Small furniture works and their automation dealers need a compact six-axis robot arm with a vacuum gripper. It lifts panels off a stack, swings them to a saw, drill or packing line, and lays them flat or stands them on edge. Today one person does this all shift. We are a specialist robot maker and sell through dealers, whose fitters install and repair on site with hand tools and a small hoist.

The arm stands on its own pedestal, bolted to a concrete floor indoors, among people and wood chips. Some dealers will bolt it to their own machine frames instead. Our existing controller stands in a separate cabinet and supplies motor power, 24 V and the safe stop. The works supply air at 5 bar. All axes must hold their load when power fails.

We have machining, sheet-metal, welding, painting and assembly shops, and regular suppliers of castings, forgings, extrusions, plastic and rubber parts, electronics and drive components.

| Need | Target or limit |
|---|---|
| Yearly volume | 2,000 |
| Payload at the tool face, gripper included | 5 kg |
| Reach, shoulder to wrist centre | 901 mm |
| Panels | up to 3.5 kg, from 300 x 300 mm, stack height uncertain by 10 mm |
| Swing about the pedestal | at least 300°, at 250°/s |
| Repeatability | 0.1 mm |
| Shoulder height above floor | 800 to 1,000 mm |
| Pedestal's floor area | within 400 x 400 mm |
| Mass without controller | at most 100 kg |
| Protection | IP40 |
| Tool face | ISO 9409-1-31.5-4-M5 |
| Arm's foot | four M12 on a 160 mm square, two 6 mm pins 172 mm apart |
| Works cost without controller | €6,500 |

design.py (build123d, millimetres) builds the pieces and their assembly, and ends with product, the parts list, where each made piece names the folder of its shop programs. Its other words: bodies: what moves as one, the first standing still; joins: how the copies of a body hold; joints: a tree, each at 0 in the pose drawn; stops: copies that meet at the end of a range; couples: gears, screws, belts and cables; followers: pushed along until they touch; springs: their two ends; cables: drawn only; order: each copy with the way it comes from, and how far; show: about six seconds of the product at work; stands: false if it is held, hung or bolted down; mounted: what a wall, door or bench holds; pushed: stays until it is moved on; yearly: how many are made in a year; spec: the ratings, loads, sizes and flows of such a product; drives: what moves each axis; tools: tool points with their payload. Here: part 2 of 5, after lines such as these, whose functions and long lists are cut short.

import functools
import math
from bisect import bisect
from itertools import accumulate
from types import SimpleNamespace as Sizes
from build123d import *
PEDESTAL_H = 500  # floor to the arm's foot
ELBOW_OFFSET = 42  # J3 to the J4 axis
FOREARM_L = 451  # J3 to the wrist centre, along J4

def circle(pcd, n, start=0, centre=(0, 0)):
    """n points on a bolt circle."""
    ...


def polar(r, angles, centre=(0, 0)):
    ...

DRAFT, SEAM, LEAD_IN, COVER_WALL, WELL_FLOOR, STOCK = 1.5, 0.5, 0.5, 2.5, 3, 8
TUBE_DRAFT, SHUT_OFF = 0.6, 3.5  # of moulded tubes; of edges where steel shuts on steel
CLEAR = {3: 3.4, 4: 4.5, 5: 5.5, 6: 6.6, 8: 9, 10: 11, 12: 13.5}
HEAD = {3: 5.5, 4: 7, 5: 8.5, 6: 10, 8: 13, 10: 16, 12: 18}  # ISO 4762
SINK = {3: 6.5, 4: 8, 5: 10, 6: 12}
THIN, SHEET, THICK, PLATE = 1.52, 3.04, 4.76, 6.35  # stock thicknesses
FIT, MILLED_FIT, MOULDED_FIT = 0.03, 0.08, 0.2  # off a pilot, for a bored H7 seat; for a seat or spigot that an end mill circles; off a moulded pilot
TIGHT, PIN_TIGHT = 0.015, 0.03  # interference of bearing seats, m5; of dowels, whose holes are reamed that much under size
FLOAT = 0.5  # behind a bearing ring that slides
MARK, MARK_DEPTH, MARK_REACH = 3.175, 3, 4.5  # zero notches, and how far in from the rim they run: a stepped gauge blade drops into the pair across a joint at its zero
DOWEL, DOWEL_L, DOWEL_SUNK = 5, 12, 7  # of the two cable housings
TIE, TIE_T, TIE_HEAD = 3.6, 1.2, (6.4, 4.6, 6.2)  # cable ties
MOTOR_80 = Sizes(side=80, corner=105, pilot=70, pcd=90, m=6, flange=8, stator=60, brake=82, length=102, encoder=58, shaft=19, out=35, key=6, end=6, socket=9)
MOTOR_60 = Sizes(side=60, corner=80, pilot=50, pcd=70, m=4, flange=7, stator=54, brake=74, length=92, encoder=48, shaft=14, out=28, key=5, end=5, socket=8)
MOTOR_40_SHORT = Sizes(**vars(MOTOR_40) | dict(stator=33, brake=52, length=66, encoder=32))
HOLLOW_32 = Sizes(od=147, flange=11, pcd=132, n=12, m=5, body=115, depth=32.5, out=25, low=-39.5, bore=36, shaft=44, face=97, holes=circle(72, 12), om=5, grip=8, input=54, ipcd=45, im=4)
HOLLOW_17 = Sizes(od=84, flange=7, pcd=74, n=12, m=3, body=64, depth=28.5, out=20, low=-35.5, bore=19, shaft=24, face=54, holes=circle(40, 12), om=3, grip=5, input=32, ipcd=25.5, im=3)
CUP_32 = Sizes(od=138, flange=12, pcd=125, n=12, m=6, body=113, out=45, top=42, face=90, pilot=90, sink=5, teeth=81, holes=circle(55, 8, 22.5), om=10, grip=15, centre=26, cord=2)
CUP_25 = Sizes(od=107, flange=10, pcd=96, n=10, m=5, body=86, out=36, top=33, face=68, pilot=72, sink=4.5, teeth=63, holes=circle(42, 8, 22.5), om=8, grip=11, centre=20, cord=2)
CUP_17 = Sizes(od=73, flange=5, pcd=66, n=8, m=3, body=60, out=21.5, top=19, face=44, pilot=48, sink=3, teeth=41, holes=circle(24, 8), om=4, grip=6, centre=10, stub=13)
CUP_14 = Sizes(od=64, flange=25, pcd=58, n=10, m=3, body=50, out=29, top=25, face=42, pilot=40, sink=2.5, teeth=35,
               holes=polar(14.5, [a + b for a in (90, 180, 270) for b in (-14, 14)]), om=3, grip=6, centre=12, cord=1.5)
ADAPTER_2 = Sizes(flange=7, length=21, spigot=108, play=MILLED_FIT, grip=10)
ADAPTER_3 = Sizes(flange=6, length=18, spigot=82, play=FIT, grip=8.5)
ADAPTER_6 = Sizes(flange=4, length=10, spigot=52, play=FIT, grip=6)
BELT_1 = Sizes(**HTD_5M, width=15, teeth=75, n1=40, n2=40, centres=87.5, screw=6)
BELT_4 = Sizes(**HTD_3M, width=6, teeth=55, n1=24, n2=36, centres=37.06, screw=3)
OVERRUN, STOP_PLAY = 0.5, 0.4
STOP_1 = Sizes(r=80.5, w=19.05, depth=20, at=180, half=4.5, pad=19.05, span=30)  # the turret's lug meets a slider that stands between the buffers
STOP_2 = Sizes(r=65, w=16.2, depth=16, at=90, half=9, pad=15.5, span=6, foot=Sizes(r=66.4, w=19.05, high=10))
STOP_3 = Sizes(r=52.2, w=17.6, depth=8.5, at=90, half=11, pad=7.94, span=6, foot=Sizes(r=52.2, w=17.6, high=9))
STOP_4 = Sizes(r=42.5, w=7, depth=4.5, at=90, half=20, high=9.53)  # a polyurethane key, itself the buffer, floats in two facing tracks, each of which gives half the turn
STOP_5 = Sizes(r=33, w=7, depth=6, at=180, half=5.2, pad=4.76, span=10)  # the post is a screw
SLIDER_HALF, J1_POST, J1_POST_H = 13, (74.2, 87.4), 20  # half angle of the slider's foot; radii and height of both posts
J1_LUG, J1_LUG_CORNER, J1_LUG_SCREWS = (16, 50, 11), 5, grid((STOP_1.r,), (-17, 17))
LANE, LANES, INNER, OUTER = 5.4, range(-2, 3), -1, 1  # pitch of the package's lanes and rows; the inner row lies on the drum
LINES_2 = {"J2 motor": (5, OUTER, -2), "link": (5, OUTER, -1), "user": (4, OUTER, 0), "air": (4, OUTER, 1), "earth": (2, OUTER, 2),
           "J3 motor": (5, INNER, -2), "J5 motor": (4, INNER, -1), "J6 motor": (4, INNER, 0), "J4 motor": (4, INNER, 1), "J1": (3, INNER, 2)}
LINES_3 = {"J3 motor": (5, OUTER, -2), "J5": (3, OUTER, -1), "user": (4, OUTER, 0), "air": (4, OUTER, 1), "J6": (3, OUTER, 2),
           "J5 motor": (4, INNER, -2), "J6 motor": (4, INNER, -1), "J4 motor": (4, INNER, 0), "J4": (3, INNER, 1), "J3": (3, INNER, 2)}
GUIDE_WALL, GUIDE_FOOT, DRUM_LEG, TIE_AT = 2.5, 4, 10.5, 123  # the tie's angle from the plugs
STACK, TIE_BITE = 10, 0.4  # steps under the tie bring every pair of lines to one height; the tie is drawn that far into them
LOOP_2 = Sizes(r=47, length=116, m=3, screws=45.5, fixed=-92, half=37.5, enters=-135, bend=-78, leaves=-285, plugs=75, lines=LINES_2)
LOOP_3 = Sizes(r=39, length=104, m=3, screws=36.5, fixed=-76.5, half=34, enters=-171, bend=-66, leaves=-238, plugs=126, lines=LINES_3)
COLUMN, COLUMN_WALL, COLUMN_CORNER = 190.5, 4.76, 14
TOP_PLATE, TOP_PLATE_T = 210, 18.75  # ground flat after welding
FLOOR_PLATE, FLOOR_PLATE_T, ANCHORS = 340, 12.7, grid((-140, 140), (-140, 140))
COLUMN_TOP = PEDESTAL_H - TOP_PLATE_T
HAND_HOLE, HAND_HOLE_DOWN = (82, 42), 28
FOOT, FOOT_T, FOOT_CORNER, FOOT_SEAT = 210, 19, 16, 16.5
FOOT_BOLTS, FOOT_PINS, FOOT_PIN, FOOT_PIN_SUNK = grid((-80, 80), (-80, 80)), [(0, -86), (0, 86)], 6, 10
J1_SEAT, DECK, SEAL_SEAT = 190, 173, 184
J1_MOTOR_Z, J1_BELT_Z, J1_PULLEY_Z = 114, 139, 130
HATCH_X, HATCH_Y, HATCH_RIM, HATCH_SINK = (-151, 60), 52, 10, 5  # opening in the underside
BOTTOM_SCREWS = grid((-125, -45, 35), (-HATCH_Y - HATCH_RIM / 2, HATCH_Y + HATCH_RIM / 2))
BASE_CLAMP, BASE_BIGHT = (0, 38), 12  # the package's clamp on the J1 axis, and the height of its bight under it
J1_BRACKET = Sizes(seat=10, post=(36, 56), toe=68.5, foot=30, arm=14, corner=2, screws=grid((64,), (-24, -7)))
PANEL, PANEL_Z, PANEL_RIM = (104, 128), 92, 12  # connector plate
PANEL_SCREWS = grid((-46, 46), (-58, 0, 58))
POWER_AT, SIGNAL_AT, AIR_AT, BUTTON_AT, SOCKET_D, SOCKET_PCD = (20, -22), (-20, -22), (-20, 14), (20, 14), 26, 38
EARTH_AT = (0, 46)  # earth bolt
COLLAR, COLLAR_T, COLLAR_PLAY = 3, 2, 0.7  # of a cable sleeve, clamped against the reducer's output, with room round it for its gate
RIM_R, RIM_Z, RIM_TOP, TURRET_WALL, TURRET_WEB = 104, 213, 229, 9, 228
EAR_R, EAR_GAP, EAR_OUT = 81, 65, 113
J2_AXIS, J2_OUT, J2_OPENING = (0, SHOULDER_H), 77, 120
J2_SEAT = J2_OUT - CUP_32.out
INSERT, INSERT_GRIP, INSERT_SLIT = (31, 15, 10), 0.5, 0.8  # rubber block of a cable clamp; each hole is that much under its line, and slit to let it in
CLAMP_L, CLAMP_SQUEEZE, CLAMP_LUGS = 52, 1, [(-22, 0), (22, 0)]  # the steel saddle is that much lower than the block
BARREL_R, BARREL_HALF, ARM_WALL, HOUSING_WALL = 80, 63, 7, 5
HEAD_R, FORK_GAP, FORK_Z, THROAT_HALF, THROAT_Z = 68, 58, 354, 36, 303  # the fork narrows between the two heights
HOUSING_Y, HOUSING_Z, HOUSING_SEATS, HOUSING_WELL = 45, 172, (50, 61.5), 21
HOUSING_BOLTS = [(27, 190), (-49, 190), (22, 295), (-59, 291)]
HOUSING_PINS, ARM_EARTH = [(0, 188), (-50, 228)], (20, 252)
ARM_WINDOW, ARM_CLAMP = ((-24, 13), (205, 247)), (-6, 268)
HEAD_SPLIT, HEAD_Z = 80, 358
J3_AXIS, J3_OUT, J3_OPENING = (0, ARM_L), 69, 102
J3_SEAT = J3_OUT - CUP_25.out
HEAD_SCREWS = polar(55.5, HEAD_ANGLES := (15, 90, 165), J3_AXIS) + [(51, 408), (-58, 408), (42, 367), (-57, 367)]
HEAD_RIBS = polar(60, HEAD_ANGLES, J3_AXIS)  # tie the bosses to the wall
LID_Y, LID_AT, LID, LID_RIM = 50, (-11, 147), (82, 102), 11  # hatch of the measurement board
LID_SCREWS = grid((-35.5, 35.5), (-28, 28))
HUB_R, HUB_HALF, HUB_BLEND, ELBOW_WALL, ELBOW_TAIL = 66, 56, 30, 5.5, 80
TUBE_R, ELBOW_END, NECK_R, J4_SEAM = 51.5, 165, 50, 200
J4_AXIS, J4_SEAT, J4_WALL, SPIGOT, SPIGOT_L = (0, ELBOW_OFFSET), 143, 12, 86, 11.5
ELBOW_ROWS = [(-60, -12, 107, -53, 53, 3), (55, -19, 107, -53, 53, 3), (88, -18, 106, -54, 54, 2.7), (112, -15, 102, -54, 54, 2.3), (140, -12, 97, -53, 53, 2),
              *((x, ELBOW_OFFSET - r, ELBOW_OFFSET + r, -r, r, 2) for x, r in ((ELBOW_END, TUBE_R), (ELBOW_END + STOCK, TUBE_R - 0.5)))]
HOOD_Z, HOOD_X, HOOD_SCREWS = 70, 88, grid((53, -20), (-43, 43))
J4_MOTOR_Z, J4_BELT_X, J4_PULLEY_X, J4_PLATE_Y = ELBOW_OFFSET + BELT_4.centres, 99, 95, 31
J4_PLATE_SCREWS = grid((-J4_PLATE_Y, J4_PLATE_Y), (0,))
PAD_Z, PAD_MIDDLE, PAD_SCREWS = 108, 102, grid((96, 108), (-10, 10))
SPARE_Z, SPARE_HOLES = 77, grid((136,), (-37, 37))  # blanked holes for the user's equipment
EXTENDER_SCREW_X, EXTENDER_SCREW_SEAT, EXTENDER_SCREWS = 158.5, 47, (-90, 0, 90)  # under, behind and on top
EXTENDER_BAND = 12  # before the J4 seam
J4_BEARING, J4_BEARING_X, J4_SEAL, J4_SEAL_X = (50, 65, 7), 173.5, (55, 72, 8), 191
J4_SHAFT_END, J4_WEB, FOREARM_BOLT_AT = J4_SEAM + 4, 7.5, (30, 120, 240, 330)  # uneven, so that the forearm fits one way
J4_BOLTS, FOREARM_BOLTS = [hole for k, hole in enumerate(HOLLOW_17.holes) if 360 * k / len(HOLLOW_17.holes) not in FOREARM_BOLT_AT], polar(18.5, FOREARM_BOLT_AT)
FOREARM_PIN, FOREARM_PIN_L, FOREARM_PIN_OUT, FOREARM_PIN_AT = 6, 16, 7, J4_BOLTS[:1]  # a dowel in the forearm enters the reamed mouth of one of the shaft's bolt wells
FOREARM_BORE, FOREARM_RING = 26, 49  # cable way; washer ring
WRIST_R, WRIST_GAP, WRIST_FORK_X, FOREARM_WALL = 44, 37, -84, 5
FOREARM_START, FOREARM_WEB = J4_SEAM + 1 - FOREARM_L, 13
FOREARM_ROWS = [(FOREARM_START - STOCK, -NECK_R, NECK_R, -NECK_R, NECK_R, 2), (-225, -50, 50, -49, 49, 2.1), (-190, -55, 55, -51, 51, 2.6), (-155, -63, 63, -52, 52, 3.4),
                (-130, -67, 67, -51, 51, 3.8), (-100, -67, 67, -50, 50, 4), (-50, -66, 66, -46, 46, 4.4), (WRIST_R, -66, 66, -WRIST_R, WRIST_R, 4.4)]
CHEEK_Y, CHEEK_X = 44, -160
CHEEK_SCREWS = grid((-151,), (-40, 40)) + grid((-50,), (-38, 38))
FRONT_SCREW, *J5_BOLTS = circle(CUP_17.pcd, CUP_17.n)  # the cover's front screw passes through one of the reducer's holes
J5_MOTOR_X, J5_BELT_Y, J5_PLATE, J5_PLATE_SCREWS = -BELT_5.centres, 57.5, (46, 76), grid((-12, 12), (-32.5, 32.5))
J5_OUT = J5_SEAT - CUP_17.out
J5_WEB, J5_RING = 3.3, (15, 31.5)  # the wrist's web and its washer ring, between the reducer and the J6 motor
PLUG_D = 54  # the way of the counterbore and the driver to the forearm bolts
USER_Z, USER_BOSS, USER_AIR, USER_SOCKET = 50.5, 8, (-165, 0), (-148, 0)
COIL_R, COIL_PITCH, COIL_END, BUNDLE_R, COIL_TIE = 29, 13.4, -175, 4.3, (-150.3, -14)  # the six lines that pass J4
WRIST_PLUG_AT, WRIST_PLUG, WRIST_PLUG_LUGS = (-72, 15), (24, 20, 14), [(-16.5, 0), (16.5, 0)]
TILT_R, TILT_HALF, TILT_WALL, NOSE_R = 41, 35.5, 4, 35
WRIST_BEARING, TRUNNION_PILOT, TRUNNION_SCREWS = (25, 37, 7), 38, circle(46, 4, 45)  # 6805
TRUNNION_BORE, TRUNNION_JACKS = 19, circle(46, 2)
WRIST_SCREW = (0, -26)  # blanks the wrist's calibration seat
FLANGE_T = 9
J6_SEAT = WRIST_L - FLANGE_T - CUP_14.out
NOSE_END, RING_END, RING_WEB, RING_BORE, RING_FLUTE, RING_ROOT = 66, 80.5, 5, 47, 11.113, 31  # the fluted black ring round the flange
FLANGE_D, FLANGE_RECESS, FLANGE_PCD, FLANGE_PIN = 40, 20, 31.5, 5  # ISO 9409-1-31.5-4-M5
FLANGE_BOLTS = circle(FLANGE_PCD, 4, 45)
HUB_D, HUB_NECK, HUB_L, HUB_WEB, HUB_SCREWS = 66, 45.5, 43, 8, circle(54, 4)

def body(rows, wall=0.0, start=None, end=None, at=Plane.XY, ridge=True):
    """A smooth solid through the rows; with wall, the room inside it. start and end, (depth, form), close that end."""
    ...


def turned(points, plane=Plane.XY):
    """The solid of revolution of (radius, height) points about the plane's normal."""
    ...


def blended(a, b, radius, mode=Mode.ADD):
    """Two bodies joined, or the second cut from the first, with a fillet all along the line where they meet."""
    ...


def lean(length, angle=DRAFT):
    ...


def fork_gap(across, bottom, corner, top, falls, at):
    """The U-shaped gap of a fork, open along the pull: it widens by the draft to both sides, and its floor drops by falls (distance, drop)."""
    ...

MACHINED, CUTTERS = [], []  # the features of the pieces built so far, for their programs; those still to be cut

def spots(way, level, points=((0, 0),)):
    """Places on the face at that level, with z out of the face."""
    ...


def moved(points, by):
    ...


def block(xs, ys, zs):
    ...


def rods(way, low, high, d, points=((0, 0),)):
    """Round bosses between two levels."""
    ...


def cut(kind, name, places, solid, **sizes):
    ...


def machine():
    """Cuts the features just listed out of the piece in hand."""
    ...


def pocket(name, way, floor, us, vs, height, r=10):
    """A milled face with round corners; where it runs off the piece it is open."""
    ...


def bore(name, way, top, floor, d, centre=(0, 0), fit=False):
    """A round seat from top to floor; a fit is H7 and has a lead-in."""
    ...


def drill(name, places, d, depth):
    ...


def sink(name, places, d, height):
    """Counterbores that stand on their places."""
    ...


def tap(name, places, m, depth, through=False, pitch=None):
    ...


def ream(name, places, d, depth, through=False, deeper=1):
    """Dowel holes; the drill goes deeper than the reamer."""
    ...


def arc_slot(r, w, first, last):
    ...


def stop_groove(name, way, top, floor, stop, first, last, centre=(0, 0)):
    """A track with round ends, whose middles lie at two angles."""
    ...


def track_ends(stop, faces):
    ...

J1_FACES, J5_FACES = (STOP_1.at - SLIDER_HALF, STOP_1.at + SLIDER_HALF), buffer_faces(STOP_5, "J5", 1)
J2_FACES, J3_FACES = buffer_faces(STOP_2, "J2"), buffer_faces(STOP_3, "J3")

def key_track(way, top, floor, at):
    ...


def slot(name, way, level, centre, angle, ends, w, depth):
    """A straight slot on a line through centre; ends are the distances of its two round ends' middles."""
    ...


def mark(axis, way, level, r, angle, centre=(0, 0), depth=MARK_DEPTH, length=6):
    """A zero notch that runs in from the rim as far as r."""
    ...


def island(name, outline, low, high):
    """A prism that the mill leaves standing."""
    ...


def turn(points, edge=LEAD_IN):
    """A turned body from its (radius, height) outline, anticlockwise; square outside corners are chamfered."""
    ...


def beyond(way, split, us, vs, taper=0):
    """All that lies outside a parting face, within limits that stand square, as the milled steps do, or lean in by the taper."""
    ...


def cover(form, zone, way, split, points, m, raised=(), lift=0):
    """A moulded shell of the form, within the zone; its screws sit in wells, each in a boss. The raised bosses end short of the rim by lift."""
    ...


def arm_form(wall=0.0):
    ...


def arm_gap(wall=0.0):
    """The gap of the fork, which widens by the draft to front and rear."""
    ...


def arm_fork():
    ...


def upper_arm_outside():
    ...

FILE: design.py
def upper_arm_room():
    bulkhead = J2_SEAT - ADAPTER_2.length - 2
    with BuildPart() as room:
        add(arm_form(ARM_WALL))
        add(arm_gap(ARM_WALL), mode=Mode.SUBTRACT)
        add(rods("Y", ARM_WALL + 1 - BARREL_HALF, bulkhead + 1, 2 * (BARREL_R - ARM_WALL)))
        add(rods("Y", bulkhead, 100, 2 * BARREL_R - 4), mode=Mode.SUBTRACT)  # J2 bulkhead
        add(block((-120, 120), (0, 120), (HEAD_Z - 8, 600)), mode=Mode.SUBTRACT)  # J3 web
        add(block((-120, 120), (-120, 8 - HOUSING_Y), (HOUSING_Z - 8, 600)), mode=Mode.SUBTRACT)
        add(block((-120, 120), (LID_Y - 7, 120), (70, LID_AT[1] + LID[1] / 2 + 8)), mode=Mode.SUBTRACT)
        add(rods("Y", -60, 19 - HOUSING_Y, 15, HOUSING_BOLTS[:2]) + rods("Y", -60, 13 - HOUSING_Y, 13, HOUSING_PINS), mode=Mode.SUBTRACT)
    return room.part


def lug_seat(top, seat, unit, stop):
    """Keys the foot of a stop lug in the rim of a drive's well."""
    stop_groove("seat of the stop lug", "+Y", top, seat + unit.flange - 0.5, stop.foot, stop.at - 180 / unit.n, stop.at + 180 / unit.n)


def make_upper_arm():
    seat = J2_SEAT - ADAPTER_2.flange
    (x, z), w, h = LID_AT, LID[0] / 2, LID[1] / 2
    with BuildPart() as arm:
        add(upper_arm_outside())
        add(upper_arm_room(), mode=Mode.SUBTRACT)
        pocket("far face of the barrel", "+Y", BARREL_HALF, (-92, 92), (-92, 92), 12)
        bore("well of the J2 drive", "+Y", BARREL_HALF, seat, CUP_32.od + 1)
        bore("J2 adapter seat", "+Y", seat, J2_SEAT - ADAPTER_2.length - 3, ADAPTER_2.spigot, fit=True)
        tap("J2 drive", spots("+Y", seat, circle(CUP_32.pcd, CUP_32.n, STOP_2.at + 180 / CUP_32.n)), 6, ADAPTER_2.length - ADAPTER_2.flange + 2, through=True)
        lug_seat(BARREL_HALF, J2_SEAT, CUP_32, STOP_2)
        mark("J2", "+Y", BARREL_HALF, BARREL_R - MARK_REACH, 180)
        pocket("seat of the hatch", "+Y", LID_Y, (x - w - 1, x + w + 1), (z - h - 1, z + h + 1), 12)
        pocket("board opening", "+Y", LID_Y - 8, (x - w + LID_RIM, x + w - LID_RIM), (z - h + LID_RIM, z + h - LID_RIM), 8, 5)
        tap("hatch", spots("+Y", LID_Y, moved(LID_SCREWS, LID_AT)), 4, 7, through=True)
        pocket("face for the far cover", "+Y", HEAD_SPLIT, (-92, 92), (HEAD_Z, 530), 20)
        drill("J3 output bolts", spots("+Y", HEAD_SPLIT, moved(CUP_25.holes, J3_AXIS)), CLEAR[8], HEAD_SPLIT - J3_OUT)
        tap("far cover", spots("+Y", HEAD_SPLIT, HEAD_SCREWS), 3, 7)
        pocket("near face of the barrel", "-Y", -BARREL_HALF, (-92, 92), (-92, 92), 12)
        bore("opening round the motor", "-Y", -BARREL_HALF, ARM_WALL + 5 - BARREL_HALF, J2_OPENING)
        pocket("face for the cable housing", "-Y", -HOUSING_Y, (-92, 62), (HOUSING_Z, 345), 20)
        pocket("cable window", "-Y", 9 - HOUSING_Y, *ARM_WINDOW, 9, 7.5)
        tap("cable housing", spots("-Y", -HOUSING_Y, HOUSING_BOLTS[:2]), 6, 12.6)
        tap("cable housing, beside the throat", spots("-Y", -HOUSING_Y, HOUSING_BOLTS[2:]), 6, 12, through=True)
        ream("dowels", spots("-Y", -HOUSING_Y, HOUSING_PINS), DOWEL - PIN_TIGHT, DOWEL_SUNK)
        tap("earth", spots("-Y", -HOUSING_Y, [ARM_EARTH]), 4, 8, through=True)
        tap("cable clamp", spots("-Y", -HOUSING_Y, moved(CLAMP_LUGS, ARM_CLAMP)), 3, 5.5)
        bore("room for the J3 reducer", "-Y", FORK_GAP - 1, J3_OUT - 2.5, CUP_25.body + 3, J3_AXIS)
        bore("J3 output pilot", "-Y", J3_OUT - 2.5, J3_OUT, CUP_25.face, J3_AXIS, fit=True)
        stop_groove("J3 stop track", "-Y", FORK_GAP - 1, FORK_GAP + STOP_3.depth, STOP_3, *track_ends(STOP_3, J3_FACES), J3_AXIS)
        mark("J3", "-Y", FORK_GAP, HEAD_R - MARK_REACH, 180, J3_AXIS, MARK_DEPTH + 1.5)
        machine()
    return arm.part


def cable_housing_outside():
    with BuildPart() as form:
        add(arm_fork())
        add(block((-120, 120), (-120, STOCK - HOUSING_Y), (HOUSING_Z - STOCK, 600)), mode=Mode.INTERSECT)
    return form.part


def cable_housing_room():
    with BuildPart() as room:
        add(arm_form(HOUSING_WALL))
        add(block((-120, 120), (-120, STOCK + 1 - HOUSING_Y), (HOUSING_Z + 33, 600)), mode=Mode.INTERSECT)
        add(arm_gap(HOUSING_WALL) & block((-120, 120), (-120, 0), (THROAT_Z + 13, 600)), mode=Mode.SUBTRACT)
        add(rods("Y", -120, HOUSING_WALL - HOUSING_SEATS[1], HOUSING_WELL + 7, HOUSING_BOLTS[2:]), mode=Mode.SUBTRACT)
        add(rods("Y", -120, 0, HOUSING_WELL - 4, HOUSING_BOLTS[2:]) + rods("Y", -120, 0, 11, HEAD_SCREWS + HEAD_RIBS) + rods("Y", -120, 0, 12, HOUSING_PINS[1:]), mode=Mode.SUBTRACT)
    return room.part


def make_cable_housing():
    with BuildPart() as housing:
        add(cable_housing_outside())
        add(cable_housing_room(), mode=Mode.SUBTRACT)
        pocket("joint face", "+Y", -HOUSING_Y, (-92, 62), (150, 345), 12)
        pocket("face for the cover", "-Y", -HEAD_SPLIT, (-92, 92), (HEAD_Z, 530), 20)
        pocket("lower edge", "-Y", 0.5 - HOUSING_Y, (-92, 62), (HOUSING_Z + SEAM - 22, HOUSING_Z + SEAM), 19)
        bore("opening round the motor", "-Y", -HEAD_SPLIT, 1 - FORK_GAP, J3_OPENING, J3_AXIS)
        for seat, bolts in zip(HOUSING_SEATS, (HOUSING_BOLTS[:2], HOUSING_BOLTS[2:])):
            sink("bolt wells", spots("-Y", -seat, bolts), HOUSING_WELL, HEAD_SPLIT - seat)
            drill("bolts", spots("+Y", -HOUSING_Y, bolts), CLEAR[6], seat - HOUSING_Y)
        ream("dowels", spots("+Y", -HOUSING_Y, HOUSING_PINS), DOWEL + FIT, DOWEL_L - DOWEL_SUNK + 1)
        tap("cover", spots("-Y", -HEAD_SPLIT, HEAD_SCREWS), 3, 7)
        machine()
    return housing.part


def arm_cover(way, split):
    return cover(arm_form, beyond(way, split, (-120, 120), (HEAD_Z + SEAM, 600)), way, split, HEAD_SCREWS, 3)


def make_near_arm_cover():
    return arm_cover("-Y", -HEAD_SPLIT)


def make_far_arm_cover():
    """The mirror image of the near one."""
    return arm_cover("+Y", HEAD_SPLIT)


# ---------------------------------------------------------------- elbow
@functools.cache
def elbow_form(wall=0.0):
    """Tail, tube and hub as one flowing body; the hub runs on past its faces, and narrows toward them by the draft."""
    r, half = HUB_R - wall, HUB_HALF + 2 * HUB_BLEND
    with BuildPart() as hub:
        with BuildSketch(Plane((0, 0, 0), x_dir=(-1, 0, -2), z_dir=(2, 0, -1))):
            with BuildLine():
                rim = Spline(*((r + 0.1 - lean(math.hypot(y, 4)), y) for y in (half * k * abs(k) / 36 for k in range(-6, 7))))
                Polyline(rim @ 0, (0, -half), (0, half), rim @ 1)
            make_face()
        revolve(axis=Axis.Y)
    return blended(body(ELBOW_ROWS, wall, start=(ELBOW_TAIL, "dome"), at=Plane.XZ, ridge=False), hub.part.solid(), HUB_BLEND + wall)


def elbow_outside():
    half = HUB_HALF + STOCK
    with BuildPart() as form:
        add(elbow_form())
        add(block((-100, 200), (-half, half), (-100, 130)), mode=Mode.INTERSECT)
        with BuildSketch(Plane.XZ):  # pad for the vacuum box
            with Locations((PAD_MIDDLE, PAD_Z - 6)):
                RectangleRounded(24, 17, 3)
        extrude(amount=16, both=True, taper=DRAFT)
    return form.part


def elbow_room():
    bulkhead = J3_SEAT - ADAPTER_3.length - 2
    with BuildPart() as room:
        add(elbow_form(ELBOW_WALL))
        add(block((-100, J4_SEAT - J4_WALL), (ELBOW_WALL - HUB_HALF, HUB_HALF - ELBOW_WALL), (-100, 130)), mode=Mode.INTERSECT)  # front and side walls
        add(rods("Y", bulkhead, 80, 2 * (HUB_R - 3)), mode=Mode.SUBTRACT)  # J3 bulkhead
        add(block((HOOD_X + 3, J4_SEAT), (-16, 16), (J4_MOTOR_Z + 16, 130)), mode=Mode.SUBTRACT)  # under the pad, clear of the motor screws
        for ys in ((-70, -24), (24, 70)):  # lugs for the J4 motor plate
            add(block((HOOD_X - 3, HOOD_X + 12), ys, (HOOD_Z - 2, 130)), mode=Mode.SUBTRACT)
        add(rods("Z", HOOD_Z - 12, 130, 13, [(x, y + math.copysign(1.5, y)) for x, y in HOOD_SCREWS]), mode=Mode.SUBTRACT)
    return room.part


def extender_places(r):
    """The radial screws in the extender's own frame, whose z is the J4 axis."""
    return [Plane((x, y, EXTENDER_SCREW_X), x_dir=(0, 0, 1), z_dir=(x, y, 0)).location for x, y in polar(r, EXTENDER_SCREWS)]


def make_elbow_housing():
    seat = J3_SEAT - ADAPTER_3.flange
    wells = [Plane.YZ.shift_origin((0, *J4_AXIS)).location * place for place in extender_places(EXTENDER_SCREW_SEAT)]
    with BuildPart() as elbow:
        add(elbow_outside())
        add(elbow_room(), mode=Mode.SUBTRACT)
        pocket("far face of the hub", "+Y", HUB_HALF, (-90, 105), (-80, 100), 12)
        bore("well of the J3 drive", "+Y", HUB_HALF, seat, CUP_25.od + 1)
        bore("J3 adapter seat", "+Y", seat, J3_SEAT - ADAPTER_3.length - 3, ADAPTER_3.spigot, fit=True)
        tap("J3 drive", spots("+Y", seat, circle(CUP_25.pcd, CUP_25.n)), 5, ADAPTER_3.length - ADAPTER_3.flange + 2, through=True)
        lug_seat(HUB_HALF, J3_SEAT, CUP_25, STOP_3)
        mark("J3", "+Y", HUB_HALF, HUB_R - 1.5 - MARK_REACH, 180)
        pocket("near face of the hub", "-Y", -HUB_HALF, (-90, 105), (-80, 100), 12)
        bore("opening round the motor", "-Y", -HUB_HALF, 12 - HUB_HALF, J3_OPENING)
        pocket("face for the cover", "+Z", HOOD_Z, (-75, HOOD_X), (-72, 72), 39)
        pocket("pad", "+Z", PAD_Z, (80, 130), (-32, 32), 4)
        tap("cover", spots("+Z", HOOD_Z, HOOD_SCREWS), 3, 6.5)
        tap("vacuum box", spots("+Z", PAD_Z, PAD_SCREWS), 4, 9)
        sink("spare hole wells", spots("+Z", SPARE_Z, SPARE_HOLES), SINK[3], 8)
        tap("spare holes", spots("+Z", SPARE_Z, SPARE_HOLES), 3, 6)
        pocket("front face", "+X", ELBOW_END, (-66, 66), (ELBOW_OFFSET - 66, ELBOW_OFFSET + 66), 12)
        bore("well of the J4 reducer", "+X", ELBOW_END, J4_SEAT, SPIGOT, J4_AXIS, fit=True)
        bore("J4 reducer seat", "+X", J4_SEAT, J4_SEAT - J4_WALL - 1, HOLLOW_17.body, J4_AXIS, fit=True)
        tap("J4 reducer", spots("+X", J4_SEAT, circle(HOLLOW_17.pcd, HOLLOW_17.n, 0, J4_AXIS)), 3, 8)
        tap("J4 motor plate", spots("-X", HOOD_X, moved(J4_PLATE_SCREWS, (0, J4_MOTOR_Z))), 4, 8.5)
        sink("extender screw wells", wells, SINK[4], 6)
        drill("extender screws", wells, CLEAR[4], EXTENDER_SCREW_SEAT - SPIGOT / 2 + 0.5)
        machine()
    return elbow.part


def hood_form(wall=0.0):
    half = HUB_HALF - wall
    return elbow_form(wall) & beyond("+Z", HOOD_Z - 1, (-90, HOOD_X + 10), (-half, half), SHUT_OFF)


def make_elbow_cover():
    return cover(hood_form, beyond("+Z", HOOD_Z, (-80, HOOD_X - SEAM), (-80, 80)), "+Z", HOOD_Z, HOOD_SCREWS, 3)


# ---------------------------------------------------------------- forearm and wrist
@functools.cache
def forearm_form(wall=0.0):
    return body(FOREARM_ROWS, wall, end=(WRIST_R, "disc"))


def forearm_outside():
    with BuildPart() as form:
        add(forearm_form())
        add(fork_gap((-WRIST_GAP, WRIST_GAP), WRIST_FORK_X, 8, 100, [(60, 1.3)], Plane.XY), mode=Mode.SUBTRACT)
    return form.part


def forearm_room():
    with BuildPart() as room:
        add(forearm_form(FOREARM_WALL))
        add(block((FOREARM_START + FOREARM_WEB + 2.5, WRIST_FORK_X - FOREARM_WALL - 1), (-80, 80), (-80, 80)), mode=Mode.INTERSECT)
        for ys in ((-80, 8 - CHEEK_Y), (CHEEK_Y - 8, 80)):  # side walls under the covers
            add(block((CHEEK_X - 6, 0), ys, (-80, 80)), mode=Mode.SUBTRACT)
        add(rods("Z", USER_Z - USER_BOSS, 60, 20, [USER_AIR, USER_SOCKET]), mode=Mode.SUBTRACT)
        add(rods("X", WRIST_FORK_X - 10, WRIST_FORK_X + 4, PLUG_D))
    return room.part

def make_forearm():
    with BuildPart() as forearm:
        add(forearm_outside())
        add(forearm_room(), mode=Mode.SUBTRACT)
        pocket("rear face", "-X", FOREARM_START, (-62, 62), (-62, 62), 12)
        bore("J4 shaft pilot", "-X", FOREARM_START, J4_SHAFT_END - FOREARM_L, J4_BEARING[0], fit=True)
        bore("cable way", "-X", J4_SHAFT_END - FOREARM_L, FOREARM_START + FOREARM_WEB + 3.5, FOREARM_BORE)
        drill("bolts", spots("-X", J4_SHAFT_END - FOREARM_L, FOREARM_BOLTS), CLEAR[6], FOREARM_WEB - 3)
        ream("dowel", spots("-X", J4_SHAFT_END - FOREARM_L, FOREARM_PIN_AT), FOREARM_PIN - PIN_TIGHT, FOREARM_WEB - 3, through=True)
        sink("seat of the washer ring", spots("+X", FOREARM_START + FOREARM_WEB), FOREARM_RING + 1, 4)
        key_track("-X", FOREARM_START, FOREARM_START + STOP_4.depth, STOP_4.at)
        mark("J4", "-X", FOREARM_START, NECK_R - MARK_REACH, STOP_4.at - 180)
        for way, s in (("-Y", -1), ("+Y", 1)):
            pocket("face for the cover", way, s * CHEEK_Y, (CHEEK_X, 58), (-66, 66), 25)
            pocket("motor window", way, s * (CHEEK_Y - 9), (J5_MOTOR_X - 26, J5_MOTOR_X + 26), (-26, 26), 9)
            tap("cover", spots(way, s * CHEEK_Y, [*CHEEK_SCREWS, FRONT_SCREW]), 3, CHEEK_Y - WRIST_GAP + 1, through=True)
        bore("J5 reducer seat", "-Y", -CHEEK_Y, 1 - WRIST_GAP, CUP_17.body, fit=True)
        tap("J5 reducer", spots("-Y", -CHEEK_Y, J5_BOLTS), 3, CHEEK_Y - WRIST_GAP, through=True)
        tap("J5 motor plate", spots("-Y", -CHEEK_Y, moved(J5_PLATE_SCREWS, (J5_MOTOR_X, 0))), 4, 8, through=True)
        bore("trunnion seat", "+Y", CHEEK_Y, WRIST_GAP - 1, TRUNNION_PILOT, fit=True)
        tap("trunnion", spots("+Y", CHEEK_Y, TRUNNION_SCREWS), 3, CHEEK_Y - WRIST_GAP, through=True)
        tap("J5 stop", spots("+Y", CHEEK_Y, polar(STOP_5.r, [STOP_5.at])), 6, CHEEK_Y - WRIST_GAP, through=True)
        tap("wrist connector", spots("+Y", CHEEK_Y, moved([lug[::-1] for lug in WRIST_PLUG_LUGS], WRIST_PLUG_AT)), 3, CHEEK_Y - WRIST_GAP, through=True)
        drill("cable tie", spots("+Y", CHEEK_Y, moved([COIL_TIE], (-BUNDLE_R - 2.7, 0))), 4.5, 8)
        slot("J5 zero notch", "-Z", -WRIST_R, (0, 0), 90, (WRIST_GAP - MARK, CHEEK_Y - 3), MARK, WRIST_R - TILT_R + MARK_DEPTH)  # blind toward the cover
        sink("seats of the user ports", spots("+Z", USER_Z, [USER_AIR, USER_SOCKET]), 16, 4)
        tap("user air", spots("+Z", USER_Z, [USER_AIR]), 10, USER_BOSS, through=True, pitch=1)
        tap("user socket", spots("+Z", USER_Z, [USER_SOCKET]), 12, USER_BOSS, through=True, pitch=1)
        machine()
    return forearm.part


def make_forearm_cover():
    """The near one; the far one is the same piece turned over."""
    return cover(forearm_form, beyond("-Y", -CHEEK_Y, (CHEEK_X + SEAM, 60), (-80, 80)), "-Y", -CHEEK_Y, CHEEK_SCREWS, 3, [FRONT_SCREW], CUP_17.flange)


def wrist_outside():
    with BuildPart() as form:
        add(rods("Y", -TILT_HALF - STOCK, TILT_HALF + STOCK, 2 * TILT_R))
        add(rods("X", 0, NOSE_END + STOCK, 2 * NOSE_R))
    return form.part


def wrist_room():
    with BuildPart() as room:
        add(rods("Y", 6 - J5_OUT, TILT_HALF - WRIST_BEARING[2] - 2.5, 2 * (TILT_R - TILT_WALL)))
        add(rods("X", J6_SEAT - ADAPTER_6.flange - 10.5, TILT_R, 5.6, circle(CUP_14.pcd, CUP_14.n, 90)), mode=Mode.SUBTRACT)  # round the J6 drive's threads
    return room.part


def make_wrist_housing():
    seat, end, bearing = J6_SEAT - ADAPTER_6.flange, NOSE_END, TILT_HALF - WRIST_BEARING[2] - FLOAT
    with BuildPart() as wrist:
        add(wrist_outside())
        add(wrist_room(), mode=Mode.SUBTRACT)
        pocket("nose", "+X", end, (-46, 46), (-46, 46), 12)
        bore("well of the J6 drive", "+X", end, seat, CUP_14.od + 0.4)
        bore("J6 adapter seat", "+X", seat, 20, ADAPTER_6.spigot, fit=True)
        tap("J6 drive", spots("+X", seat, circle(CUP_14.pcd, CUP_14.n, 90)), 3, 7)
        pocket("near face", "-Y", -TILT_HALF, (-52, 52), (-52, 52), 12)
        bore("room for the J5 reducer", "-Y", -TILT_HALF, -J5_OUT - 2, CUP_17.body + 1.5)
        bore("J5 output pilot", "-Y", -J5_OUT - 2, -J5_OUT, CUP_17.face, fit=True)
        drill("J5 output bolts", spots("-Y", -J5_OUT, CUP_17.holes), CLEAR[CUP_17.om], 6)
        pocket("far face", "+Y", TILT_HALF, (-52, 52), (-52, 52), 12)
        bore("bearing seat", "+Y", TILT_HALF, bearing, WRIST_BEARING[1] + FIT, fit=True)  # the outer ring slides: the reducer alone sets the wrist endwise
        bore("cable way", "+Y", bearing, bearing - 3.5, WRIST_BEARING[1] - 4)
        sink("seat of the washer ring", spots("+Y", J5_WEB - J5_OUT), J5_RING[1] + 1, 4)
        stop_groove("J5 stop track", "+Y", TILT_HALF, TILT_HALF - STOP_5.depth, STOP_5, *track_ends(STOP_5, J5_FACES))
        mark("J5", "+Y", TILT_HALF, STOP_5.r, -90, length=9)  # right through the rim
        tap("calibration seat", spots("+Z", TILT_R, [WRIST_SCREW]), 3, 6)
        machine()
    return wrist.part


# ---------------------------------------------------------------- turned pieces
def adapter(unit, motor, a, loop=None):
    """Joins a motor to its reducer; the O-ring lies in the step round the reducer's pilot."""
    ring, squeezed, recess = unit.pilot / 2 + 1.3 * unit.cord, 0.8 * unit.cord, unit.sink + 0.5
    with BuildPart() as flange:
        turn([(motor.pilot / 2, -a.length), ((a.spigot - a.play) / 2, -a.length), ((a.spigot - a.play) / 2, -a.flange), (unit.od / 2, -a.flange), (unit.od / 2, 0),
              (ring, 0), (ring, -squeezed), (unit.pilot / 2, -squeezed), (unit.pilot / 2, -recess), (motor.pilot / 2, -recess)], 0.3)
        drill("reducer bolts", spots("+Z", 0, circle(unit.pcd, unit.n)), CLEAR[unit.m], a.flange)
        tap("motor", spots("-Z", -a.length, circle(motor.pcd, 4, 45)), motor.m, a.grip)
        if loop:
            tap("cable drum", spots("-Z", -a.length, circle(2 * loop.screws, 2, 90)), loop.m, 7)
        machine()
    return flange.part


def make_j2_adapter():
    return adapter(CUP_32, MOTOR_80, ADAPTER_2, LOOP_2)


def make_j3_adapter():
    return adapter(CUP_25, MOTOR_60, ADAPTER_3, LOOP_3)


def make_j6_adapter():
    return adapter(CUP_14, MOTOR_40_SHORT, ADAPTER_6)


def tip_radius(belt, teeth):
    return teeth * belt.pitch / (2 * math.pi) - belt.land


def grooves(belt, teeth, top, depth):
    """The round-bottomed tooth spaces of a pulley, worked from its lower end."""
    r = tip_radius(belt, teeth) - belt.deep + belt.groove / 2
    with BuildPart() as space:
        with BuildSketch():
            with PolarLocations(r + 2, teeth):
                SlotCenterToCenter(4, belt.groove)
        extrude(amount=-depth)
    cut("teeth", "tooth spaces", spots("-Z", top), space.part, r=r, w=belt.groove, n=teeth, depth=depth)


def reducer_pulley(unit, belt, low):
    r, toothed, top = tip_radius(belt, belt.n2), belt.width + 2.5, unit.low + 2
    with BuildPart() as pulley:
        turn([(unit.bore / 2, low), (r, low), (r, low + toothed), (r + 2.5, low + toothed), (r + 2.5, top), (unit.input / 2, top), (unit.input / 2, unit.low), (unit.bore / 2, unit.low)], 0.3)
        drill("bolts", spots("-Z", low, circle(unit.ipcd, 6)), CLEAR[unit.im], unit.low - low)
        grooves(belt, belt.n2, low, toothed)
        machine()
    return pulley.part


def make_j1_reducer_pulley():
    return reducer_pulley(HOLLOW_32, BELT_1, J1_PULLEY_Z - J1_SEAT)


def make_j4_reducer_pulley():
    return reducer_pulley(HOLLOW_17, BELT_4, J4_PULLEY_X - J4_SEAT)


def sleeve(unit, low, face, high, wall):
    """Keeps the cables off a hollow reducer's spinning bore; its collar is clamped between the output face and the link."""
    r, collar, top = unit.bore / 2 - 1, unit.shaft / 2 + COLLAR, face + COLLAR_T
    outside, pilot, inside = r + 0.4, r - MOULDED_FIT / 2, r - wall
    outline = [(inside - lean(high - low, TUBE_DRAFT), low), (outside - lean(face - low, TUBE_DRAFT), low), (outside, face), (collar, face), (collar, top), (pilot, top),
               (pilot - lean(high - top, TUBE_DRAFT), high), (inside, high)]
    MACHINED.append(dict(kind="sleeve", name="sleeve", outline=outline, parting=top))
    with BuildPart() as tube:
        with BuildSketch(Plane.XZ):
            Polygon(*outline, align=None)
            fillet([vertices().sort_by_distance(root)[0] for root in ((outside, face), (pilot, top))], LEAD_IN)
        revolve(axis=Axis.Z)
    return tube.part


def make_j1_sleeve():
    return sleeve(HOLLOW_32, J1_PULLEY_Z - 5, J1_SEAT + HOLLOW_32.out, TURRET_WEB + 2, 1.6)


def make_j4_sleeve():
    face = J4_SEAT + HOLLOW_17.out
    return sleeve(HOLLOW_17, J4_PULLEY_X - 4, face, face + 9, 1.2)


def make_j4_shaft():
    face, r, hole = J4_SEAT + HOLLOW_17.out, (J4_BEARING[0] + TIGHT) / 2, HOLLOW_17.bore / 2 - 1
    pilot, nose, recess = HOLLOW_17.face / 2, (J4_BEARING[0] - FIT) / 2, HOLLOW_17.shaft / 2 + COLLAR + COLLAR_PLAY
    with BuildPart() as shaft:
        turn([(hole, face + COLLAR_T), (recess, face + COLLAR_T), (recess, face), (pilot, face), (pilot, face - 2.5), (pilot + 3, face - 2.5), (pilot + 3, face + 5),
              (r + 2, face + 5), (r + 2, J4_BEARING_X), (r, J4_BEARING_X),
              (r, J4_SEAM - 1), (nose, J4_SEAM), (nose, J4_SHAFT_END), (hole + 2.5, J4_SHAFT_END), (hole + 2.5, face + 10), (hole, face + 10)])
        sink("bolt wells", spots("+Z", face + J4_WEB, J4_BOLTS[1:]), SINK[3], J4_SHAFT_END - face - J4_WEB)
        ream("forearm dowel", spots("+Z", J4_SHAFT_END, FOREARM_PIN_AT), FOREARM_PIN + FIT, FOREARM_PIN_OUT + 1)
        drill("bolts", spots("-Z", face, J4_BOLTS[1:]), CLEAR[3], J4_WEB)
        sink("bolt well under the dowel", spots("+Z", face + J4_WEB, FOREARM_PIN_AT), FOREARM_PIN - 0.1, J4_SHAFT_END - face - J4_WEB)
        drill("bolt under the dowel", spots("-Z", face, FOREARM_PIN_AT), CLEAR[3] - 0.1, J4_WEB)
        tap("forearm", spots("+Z", J4_SHAFT_END, FOREARM_BOLTS), 6, 13)
        machine()
    return shaft.part


def make_extender():
    """Its spigot enters the bore that is cut with the reducer's seat. The bearing's outer ring slides in an H7 seat in front of a shoulder: the reducer alone sets the shaft endwise."""
    seal, bearing, room, pilot = J4_SEAL[1] / 2, (J4_BEARING[1] + FIT) / 2, HOLLOW_17.body / 2 + 1.5, (SPIGOT - FIT) / 2
    start, band, shoulder = ELBOW_END - SPIGOT_L, J4_SEAM - EXTENDER_BAND, J4_BEARING_X - FLOAT
    with BuildPart() as tube:
        turn([(room, start), (pilot, start), (pilot, ELBOW_END), (TUBE_R, ELBOW_END), (NECK_R + 0.5, band - 1), (NECK_R, band), (NECK_R, J4_SEAM), (seal, J4_SEAM), (seal, J4_SEAL_X),
              (bearing, J4_SEAL_X), (bearing, shoulder), (bearing - 2, shoulder), (bearing - 2, shoulder - 3), (room, shoulder - 3)], 0.3)
        key_track("+Z", J4_SEAM, J4_SEAM - STOP_4.depth, STOP_4.at)
        mark("J4", "+Z", J4_SEAM, NECK_R - MARK_REACH, STOP_4.at - 180)
        tap("screws", extender_places(pilot), 4, pilot - room + 0.5, through=True)
        machine()
    return tube.part


def make_trunnion():
    r, pilot, hole = (WRIST_BEARING[0] + TIGHT) / 2, (TRUNNION_PILOT - FIT) / 2, TRUNNION_BORE / 2
    with BuildPart() as pin:
        turn([(hole, TILT_HALF - WRIST_BEARING[2]), (r, TILT_HALF - WRIST_BEARING[2]), (r, TILT_HALF), (r + 1.7, TILT_HALF), (r + 1.7, WRIST_GAP + 0.5), (pilot, WRIST_GAP + 0.5),
              (pilot, CHEEK_Y), (27, CHEEK_Y), (27, CHEEK_Y + 3), (hole, CHEEK_Y + 3)], 0.3)
        drill("screws", spots("+Z", CHEEK_Y + 3, TRUNNION_SCREWS), CLEAR[3], 3)
        tap("jacking screws", spots("+Z", CHEEK_Y + 3, TRUNNION_JACKS), 3, 3, through=True)
        machine()
    return pin.part


def make_j6_clamp_ring():
    """Clamps the J6 reducer under its ten screws, one in each lobe, and shrouds its output seal; z as the reducer's."""
    low, seat, top, skirt = NOSE_END + SEAM - J6_SEAT, CUP_14.flange, RING_END - J6_SEAT, (CUP_14.od + MILLED_FIT) / 2
    with BuildPart() as clamp:
        turn([(RING_BORE / 2, seat), (skirt, seat), (skirt, low), (NOSE_R, low), (NOSE_R, top), (RING_BORE / 2, top)])
        sink("screw wells", spots("+Z", seat + RING_WEB, circle(CUP_14.pcd, CUP_14.n)), SINK[3], top - seat - RING_WEB)
        drill("screws", spots("+Z", seat + RING_WEB, circle(CUP_14.pcd, CUP_14.n)), CLEAR[3], RING_WEB)
        for k in range(CUP_14.n):
            slot("flute", "+Z", top, (0, 0), (k + 0.5) * 360 / CUP_14.n, (RING_ROOT + RING_FLUTE / 2, NOSE_R + RING_FLUTE / 2 + 1), RING_FLUTE, top - low + 0.3)
        mark("J6", "+Z", top, RING_BORE / 2 - MARK, 90, length=3)
        machine()
    return clamp.part


def make_tool_flange():
    r, pilot = (FLANGE_D - FIT) / 2, (CUP_14.centre - FIT) / 2
    with BuildPart() as flange:
        turn([(3.4, -FLANGE_T - 2), (pilot, -FLANGE_T - 2), (pilot, -FLANGE_T), (r, -FLANGE_T), (r, 0), (FLANGE_RECESS / 2, 0), (FLANGE_RECESS / 2, -4), (3.4, -4)], 0.3)
        tap("grease plug", spots("+Z", -4), 8, FLANGE_T - 2, through=True)
        sink("bolt wells", spots("+Z", -3.5, CUP_14.holes), 5.8, 3.5)
        drill("bolts", spots("+Z", -3.5, CUP_14.holes), 3.2, FLANGE_T - 3.5)
        tap("tool bolts", spots("+Z", 0, FLANGE_BOLTS), 5, FLANGE_T, through=True)
        ream("tool pin", spots("+Z", 0, [(FLANGE_PCD / 2, 0)]), FLANGE_PIN, 5)
        mark("J6", "+Z", 0, FLANGE_D / 2 - 2.5, 90)
        machine()
    return flange.part


def make_gripper_hub():
    with BuildPart() as hub:
        turn([(6, 0), (FLANGE_D / 2, 0), (FLANGE_D / 2, -4), (HUB_NECK / 2, -4), (HUB_NECK / 2, 0), (26, 0), (26, 2), (HUB_D / 2, 18), (HUB_D / 2, HUB_L), (21, HUB_L), (21, HUB_WEB), (6, HUB_WEB)])
        drill("tool bolts", spots("-Z", 0, FLANGE_BOLTS), CLEAR[5], HUB_WEB)
        slot("slot for the tool pin", "-Z", 0, (0, 0), 0, (FLANGE_PCD / 2 - 0.5, FLANGE_PCD / 2 + 0.5), FLANGE_PIN + FIT, HUB_WEB - 2)
        tap("frame", spots("+Z", HUB_L, HUB_SCREWS), 5, 11)
        machine()
    return hub.part


# ---------------------------------------------------------------- end stops, cable drums and clamps
def sector(low, high, half):
    """A piece of a ring about +x, with radial sides and rounded corners."""
    inner, outer = polar(low, (half, 0, -half)), polar(high, (-half, 0, half))
    with BuildSketch() as outline:
        with BuildLine():
            ThreePointArc(*outer)
            Line(outer[-1], inner[0])
            ThreePointArc(*inner)
            Line(inner[-1], outer[0])
        make_face()
        fillet(outline.vertices(), 1)
    return outline.sketch


def make_j1_stop_slider():
    """Its foot lies in the track, under the edge of the reducer's flange."""
    side, foot = (STOP_1.w - STOP_PLAY) / 2, STOP_1.depth - STOP_PLAY / 2
    with BuildPart() as slider:
        island("foot", sector(STOP_1.r - side, STOP_1.r + side, SLIDER_HALF), 0, foot)
        island("post", sector(*J1_POST, STOP_1.half), foot, STOP_1.depth + J1_POST_H)
    return slider.part


def make_j1_stop_lug():
    with BuildSketch() as bar:
        with Locations((STOP_1.r, 0)):
            RectangleRounded(*J1_LUG[:2], J1_LUG_CORNER)
    with BuildPart() as lug:
        island("bar", bar.sketch, 0, J1_LUG[2])
        island("post", sector(*J1_POST, STOP_1.half), J1_LUG[2], J1_LUG[2] + J1_POST_H)
        sink("screw wells", spots("+Z", J1_LUG[2] - 6.3, J1_LUG_SCREWS), 10.5, 6.3)
        drill("screws", spots("+Z", J1_LUG[2] - 6.3, J1_LUG_SCREWS), CLEAR[6], J1_LUG[2] - 6.3)
        machine()
    return lug.part


def stop_lug(unit, stop, high):
    """Stands on a reducer's flange, under two of its screws."""
    side, reach, foot = stop.w / 2 - STOP_PLAY, 180 / unit.n, stop.foot
    with BuildPart() as lug:
        island("foot", arc_slot(foot.r, foot.w - 2 * MILLED_FIT, -reach, reach), 0, foot.high)
        island("post", sector(stop.r - side, stop.r + side, stop.half), foot.high, high + stop.depth - 0.5 - unit.flange)
        drill("screws", spots("+Z", foot.high, polar(unit.pcd / 2, (-reach, reach))), CLEAR[unit.m], foot.high)
        machine()
    return lug.part


def make_j2_stop_lug():
    return stop_lug(CUP_32, STOP_2, EAR_GAP - J2_SEAT)


def make_j3_stop_lug():
    return stop_lug(CUP_25, STOP_3, FORK_GAP - J3_SEAT)


def make_j4_stop_key():
    with BuildPart() as key:
        island("outline", arc_slot(STOP_4.r, STOP_4.w - STOP_PLAY, -STOP_4.half, STOP_4.half), 0, STOP_4.high)
    return key.part


def buffer(stop):
    """Its face lies on +x, its round end in the end of the track; the other end's is the same piece turned over."""
    side = (stop.w - STOP_PLAY / 2) / 2
    inner, outer = polar(stop.r - side, (stop.span, stop.span / 2, 0)), polar(stop.r + side, (0, stop.span / 2, stop.span))
    with BuildSketch() as outline:
        with BuildLine():
            ThreePointArc(*outer)
            ThreePointArc(outer[-1], *polar(side, [stop.span + 90], polar(stop.r, [stop.span])[0]), inner[0])
            ThreePointArc(*inner)
            Line(inner[-1], outer[0])
        make_face()
    with BuildPart() as pad:
        island("outline", outline.sketch, 0, stop.pad)
    return pad.part


def make_j1_buffer():
    return buffer(STOP_1)


def make_j2_buffer():
    return buffer(STOP_2)


def make_j3_buffer():
    return buffer(STOP_3)


def make_j5_buffer():
    return buffer(STOP_5)


def tie_seat(loop, face):
    """Where the package is tied to a drum whose feet lie at y = face: x outward from the drum's bore, y along it."""
    return Pos(loop.r - GUIDE_WALL - 0.2, 0, loop.fixed + 2 * loop.half - face) * Rot(90, 0, 0)


def drum_cone(loop, face, wall=0.0):
    """The drum's outside, or with wall its inside: full size under the tie, and narrower toward the free end."""
    tie, slope = tie_seat(loop, face).position.Z, lean(1, TUBE_DRAFT)
    return turned([(0, -loop.length), *((loop.r - wall + (z - tie) * slope, z) for z in (-loop.length, 0)), (0, 0)])


def wedge(xs, ys, start, end, angles):
    """A block from one level to another, whose sides in x and in y lean out by their angles on the way."""
    u, v = (math.copysign(lean(end - start, abs(angle)), angle) for angle in angles)
    return Solid.make_loft([Wire.make_polygon([(xs[0] - a, ys[0] - b, z), (xs[1] + a, ys[0] - b, z), (xs[1] + a, ys[1] + b, z), (xs[0] - a, ys[1] + b, z)])
                            for a, b, z in ((0, 0, start), (u, v, end))], ruled=True)


def drum_flute(loop, r, start):
    """A channel along a screw, open to the outside, which widens toward the drum's free end."""
    with BuildPart() as channel:
        for z in (start, -loop.length - 1):
            with BuildSketch(Plane.XY.offset(z)):
                SlotCenterPoint((0, loop.screws + 6), (0, loop.screws), 2 * (r + lean(z - start, TUBE_DRAFT)))
        loft(ruled=True)
    return channel.part


def cable_drum(motor, a, loop, face):
    """Stands on two legs beside the motor's flange, and is open along the plugs; its screws are reached down two flutes. The tie lies toward +x."""
    top, flat, seat = -motor.flange - motor.m - 0.5, motor.side / 2 + 0.4 + lean(motor.brake, TUBE_DRAFT), tie_seat(loop, face).position.Z
    flute, sides = HEAD[loop.m] / 2 + 0.4, (Rot(0, 0, -TIE_AT), Rot(0, 0, 180 - TIE_AT))
    beside_motor = wedge((-DRUM_LEG, DRUM_LEG), (flat, a.spigot), 0, -loop.length - 0.5, (TUBE_DRAFT, TUBE_DRAFT))
    leg = wedge((-DRUM_LEG / 2, DRUM_LEG / 2), (flat - 1, a.spigot / 2 - 0.8), 0, top, (SHUT_OFF, SHUT_OFF)) & beside_motor
    rib = drum_flute(loop, flute + 1.8, 1) & beside_motor
    window = sides[0] * wedge((0, loop.r + 1), (-0.52 * loop.r, 0.52 * loop.r), -motor.brake - 11, 0, (SHUT_OFF, SHUT_OFF))
    room = drum_cone(loop, face, GUIDE_WALL).cut(*(side * rib for side in sides))
    with BuildPart() as steps:  # under the tie
        with BuildSketch(Plane.XZ):
            for k in LANES:
                if high := STACK - sum(d for d, _, lane in loop.lines.values() if lane == k):
                    with Locations((loop.r - 1, seat - k * LANE)):
                        Rectangle(high + 1, LANE, align=(Align.MIN, Align.CENTER))
        extrude(amount=TIE, both=True)
        add(Rot(0, 90, 0) * wedge((0, loop.length), (-GUIDE_WALL / 2, GUIDE_WALL / 2), loop.r + STACK, loop.r - GUIDE_WALL, (DRAFT, DRAFT)), mode=Mode.INTERSECT)
    slot = block((loop.r - 2 * GUIDE_WALL, loop.r + 1), (-TIE / 2 - 0.7, TIE / 2 + 0.7), (seat - 2.5 * LANE - 2 * TIE_T, seat - 2.5 * LANE))
    with BuildPart() as drum:
        add([block((-80, 80), (-80, 80), (-loop.length, top)), *(side * leg for side in sides)])
        add(drum_cone(loop, face) + steps.part + rods("Z", -GUIDE_FOOT, 0, 2 * a.spigot), mode=Mode.INTERSECT)
        add([room, window, slot, *(side * drum_flute(loop, flute, -GUIDE_FOOT) for side in sides)], mode=Mode.SUBTRACT)
        add(rods("Z", -GUIDE_FOOT, 0, CLEAR[loop.m], circle(2 * loop.screws, 2, 90 - TIE_AT)), mode=Mode.SUBTRACT)
    MACHINED.append(dict(kind="drum", name="drum", top=top, cored=[room, window], legs=[side * leg for side in sides], slot=slot))
    return drum.part


def make_j2_cable_drum():
    return cable_drum(MOTOR_80, ADAPTER_2, LOOP_2, J2_SEAT - ADAPTER_2.length)


def make_j3_cable_drum():
    return cable_drum(MOTOR_60, ADAPTER_3, LOOP_3, J3_SEAT - ADAPTER_3.length)


def clamp_insert(lines):
    """Holds each line in a hole of its own; drawn unpressed."""
    w, h, length = INSERT
    with BuildPart() as insert:
        with BuildSketch():
            RectangleRounded(w, h, THIN)
            for d, row, k in lines.values():
                with Locations((k * LANE, -row * LANE / 2)):
                    Circle((d - INSERT_GRIP) / 2, mode=Mode.SUBTRACT)
                with Locations((k * LANE, -row * h / 2)):
                    Rectangle(INSERT_SLIT, h - LANE, mode=Mode.SUBTRACT)
        extrude(amount=length / 2, both=True)
    return insert.part


def make_shoulder_clamp_insert():
    return clamp_insert(LINES_2)


def make_arm_clamp_insert():
    return clamp_insert(LINES_3)


def make_cable_clamp():
    """A saddle of bent strip, which squeezes the insert as its feet are drawn down."""
    w, h = INSERT[0] / 2, INSERT[1] - CLAMP_SQUEEZE
    with BuildPart() as clamp:
        with BuildSketch(Plane.XZ) as half:
            Polygon((0, h), (w, h), (w, 0), (CLAMP_L / 2, 0), (CLAMP_L / 2, THIN), (w + THIN, THIN), (w + THIN, h + THIN), (0, h + THIN), align=None)
            for corner, r in (((w, h), THIN), ((w + THIN, THIN), THIN), ((w, 0), 2 * THIN), ((w + THIN, h + THIN), 2 * THIN)):
                fillet(half.vertices().sort_by_distance(corner)[0], r)
            mirror(about=Plane.YZ)
        extrude(amount=INSERT[2] / 2, both=True)
        drill("screws", spots("+Z", THIN, CLAMP_LUGS), CLEAR[3], THIN)
        machine()
    return clamp.part


def cable_bracket_legs():
    """The outlines of the foot, from above, and of the post with its arm, from the side; each ends where the bend begins."""
    b, (rear, front), root, end = J1_BRACKET, J1_BRACKET.post, INSERT[1] / 2 - SHEET, BASE_CLAMP[0] - CLAMP_L / 2
    low, high = (BASE_CLAMP[1] + side * b.arm / 2 for side in (-1, 1))
    legs = []
    for corners in ([(rear, root), (rear, -b.foot), (b.toe, -b.foot), (b.toe, 0), (front, 0), (front, root)],
                    [(front, b.seat + SHEET), (front, high), (end, high), (end, low), (rear, low), (rear, b.seat + SHEET)]):
        with BuildSketch() as leg:
            Polygon(*corners, align=None)
            fillet([leg.vertices().sort_by_distance(corner)[0] for corner in corners[1:-1]], b.corner)
        legs.append(leg.sketch)
    return legs


def make_j1_cable_bracket():
    """An angle under the front ledge of the base's floor; its arm holds a cable clamp on the J1 axis."""
    (foot, upright), (rear, front), face = cable_bracket_legs(), J1_BRACKET.post, INSERT[1] / 2
    with BuildPart() as bracket:
        with BuildSketch(Plane.XY.offset(J1_BRACKET.seat)):
            add(foot)
            holes(J1_BRACKET.screws, CLEAR[3])
        extrude(amount=-SHEET)
        with BuildSketch(Plane.YZ.offset(rear)):
            with Locations((face - SHEET, J1_BRACKET.seat + SHEET)):
                Circle(2 * SHEET)
                Circle(SHEET, mode=Mode.SUBTRACT)
                Rectangle(3 * SHEET, 3 * SHEET, align=(Align.MIN, Align.MAX), mode=Mode.INTERSECT)
        extrude(amount=front - rear)
        with BuildSketch(Plane.XZ.offset(-face)):
            add(upright)
        extrude(amount=-SHEET)
        tap("cable clamp", spots("-Y", face, moved(CLAMP_LUGS, BASE_CLAMP)), 3, SHEET, through=True)
        machine()
    return bracket.part


# ---------------------------------------------------------------- tube, plate and sheet
def holes(points, d):
    with Locations(*points):
        Circle(d / 2, mode=Mode.SUBTRACT)


def column_tube():
    with BuildPart() as tube:
        with BuildSketch():
            RectangleRounded(COLUMN, COLUMN, COLUMN_CORNER)
            RectangleRounded(COLUMN - 2 * COLUMN_WALL, COLUMN - 2 * COLUMN_WALL, COLUMN_CORNER - COLUMN_WALL, mode=Mode.SUBTRACT)
        extrude(amount=COLUMN_TOP - FLOOR_PLATE_T)
    return tube.part


def make_column():
    high = PEDESTAL_H - FLOOR_PLATE_T - HAND_HOLE_DOWN
    with BuildPart() as column:
        add(column_tube())
        pocket("hand hole", "+X", COLUMN / 2 - COLUMN_WALL - 0.5, (-HAND_HOLE[0] / 2, HAND_HOLE[0] / 2), (high - HAND_HOLE[1], high), COLUMN_WALL + 0.5, 5)
        machine()
    return column.part


def make_floor_plate():
    with BuildPart() as plate:
        with BuildSketch():
            RectangleRounded(FLOOR_PLATE, FLOOR_PLATE, 20)
            holes(ANCHORS, 18)
        extrude(amount=FLOOR_PLATE_T)
    return plate.part


def make_top_plate():
    with BuildPart() as plate:
        with BuildSketch():
            RectangleRounded(TOP_PLATE + 4, TOP_PLATE, FOOT_CORNER)
            holes([(0, 0)], 100)
        extrude(amount=TOP_PLATE_T)
        tap("foot bolts", spots("+Z", TOP_PLATE_T, FOOT_BOLTS), 12, TOP_PLATE_T, through=True)
        ream("locating pins", spots("+Z", TOP_PLATE_T, FOOT_PINS), FOOT_PIN - PIN_TIGHT, FOOT_PIN_SUNK, deeper=0.5)
        machine()
    return plate.part


def make_bottom_cover():
    rim = HATCH_RIM - 0.5
    with BuildPart() as cover:
        with BuildSketch():
            with Locations((sum(HATCH_X) / 2, 0)):
                RectangleRounded(HATCH_X[1] - HATCH_X[0] + 2 * rim, 2 * (HATCH_Y + rim), 22.5)
            holes(BOTTOM_SCREWS, CLEAR[4])
        extrude(amount=THIN)
    return cover.part

def make_connector_plate():
    with BuildPart() as plate:
        with BuildSketch():
            RectangleRounded(*PANEL, 6)
            holes(PANEL_SCREWS, CLEAR[4])
            holes([POWER_AT, SIGNAL_AT], SOCKET_D + 0.5)
        extrude(amount=SHEET)
        tap("sockets", spots("+Z", SHEET, circle(SOCKET_PCD, 4, 45, POWER_AT) + circle(SOCKET_PCD, 4, 45, SIGNAL_AT)), 3, SHEET, through=True)
        tap("air inlet and button", spots("+Z", SHEET, [AIR_AT, BUTTON_AT]), 12, SHEET, through=True, pitch=1)
        tap("earth", spots("+Z", SHEET, [EARTH_AT]), 4, SHEET, through=True)
        machine()
    return plate.part


def washer_ring(inside, outside, bolts, m, thick=THICK):
    """Spreads the load of a circle of screws over its casting"""
    with BuildPart() as plate:
        with BuildSketch():
            Circle(outside / 2)
            Circle(inside / 2, mode=Mode.SUBTRACT)
        extrude(amount=thick)
        drill("screws", spots("+Z", thick, bolts), CLEAR[m], thick)
        machine()
    return plate.part


def output_ring(unit):
    r, half = math.hypot(*unit.holes[0]), CLEAR[unit.om] / 2 + 0.45 * unit.om
    return washer_ring(2 * round(r - half), 2 * round(r + half), unit.holes, unit.om)


def make_j1_washer_ring():
    return output_ring(HOLLOW_32)


def make_j2_washer_ring():
    return output_ring(CUP_32)


def make_j3_washer_ring():
    return output_ring(CUP_25)


def make_forearm_washer_ring():
    return washer_ring(FOREARM_BORE, FOREARM_RING, FOREARM_BOLTS, 6)


def make_j5_washer_ring():
    return washer_ring(*J5_RING, CUP_17.holes, CUP_17.om, THIN)


def motor_plate(motor, thick, outlines, screws, m, slide, turned_by=0, corner=3, hook=None):
    """Carries a belt motor; it is drawn along its slots with a spring balance, on the hook hole or a strap round the motor, to tension the belt."""
    with BuildPart() as plate:
        with BuildSketch():
            for w, h in outlines:
                RectangleRounded(w, h, corner)
            holes([(0, 0)], motor.pilot + 0.4)
            if hook:
                holes([hook], 7)
            with Locations(*screws):
                SlotCenterToCenter(slide, CLEAR[m], rotation=turned_by, mode=Mode.SUBTRACT)
        extrude(amount=thick)
        tap("motor", spots("+Z", thick, circle(motor.pcd, 4, 45)), motor.m, thick, through=True)
        machine()
    return plate.part
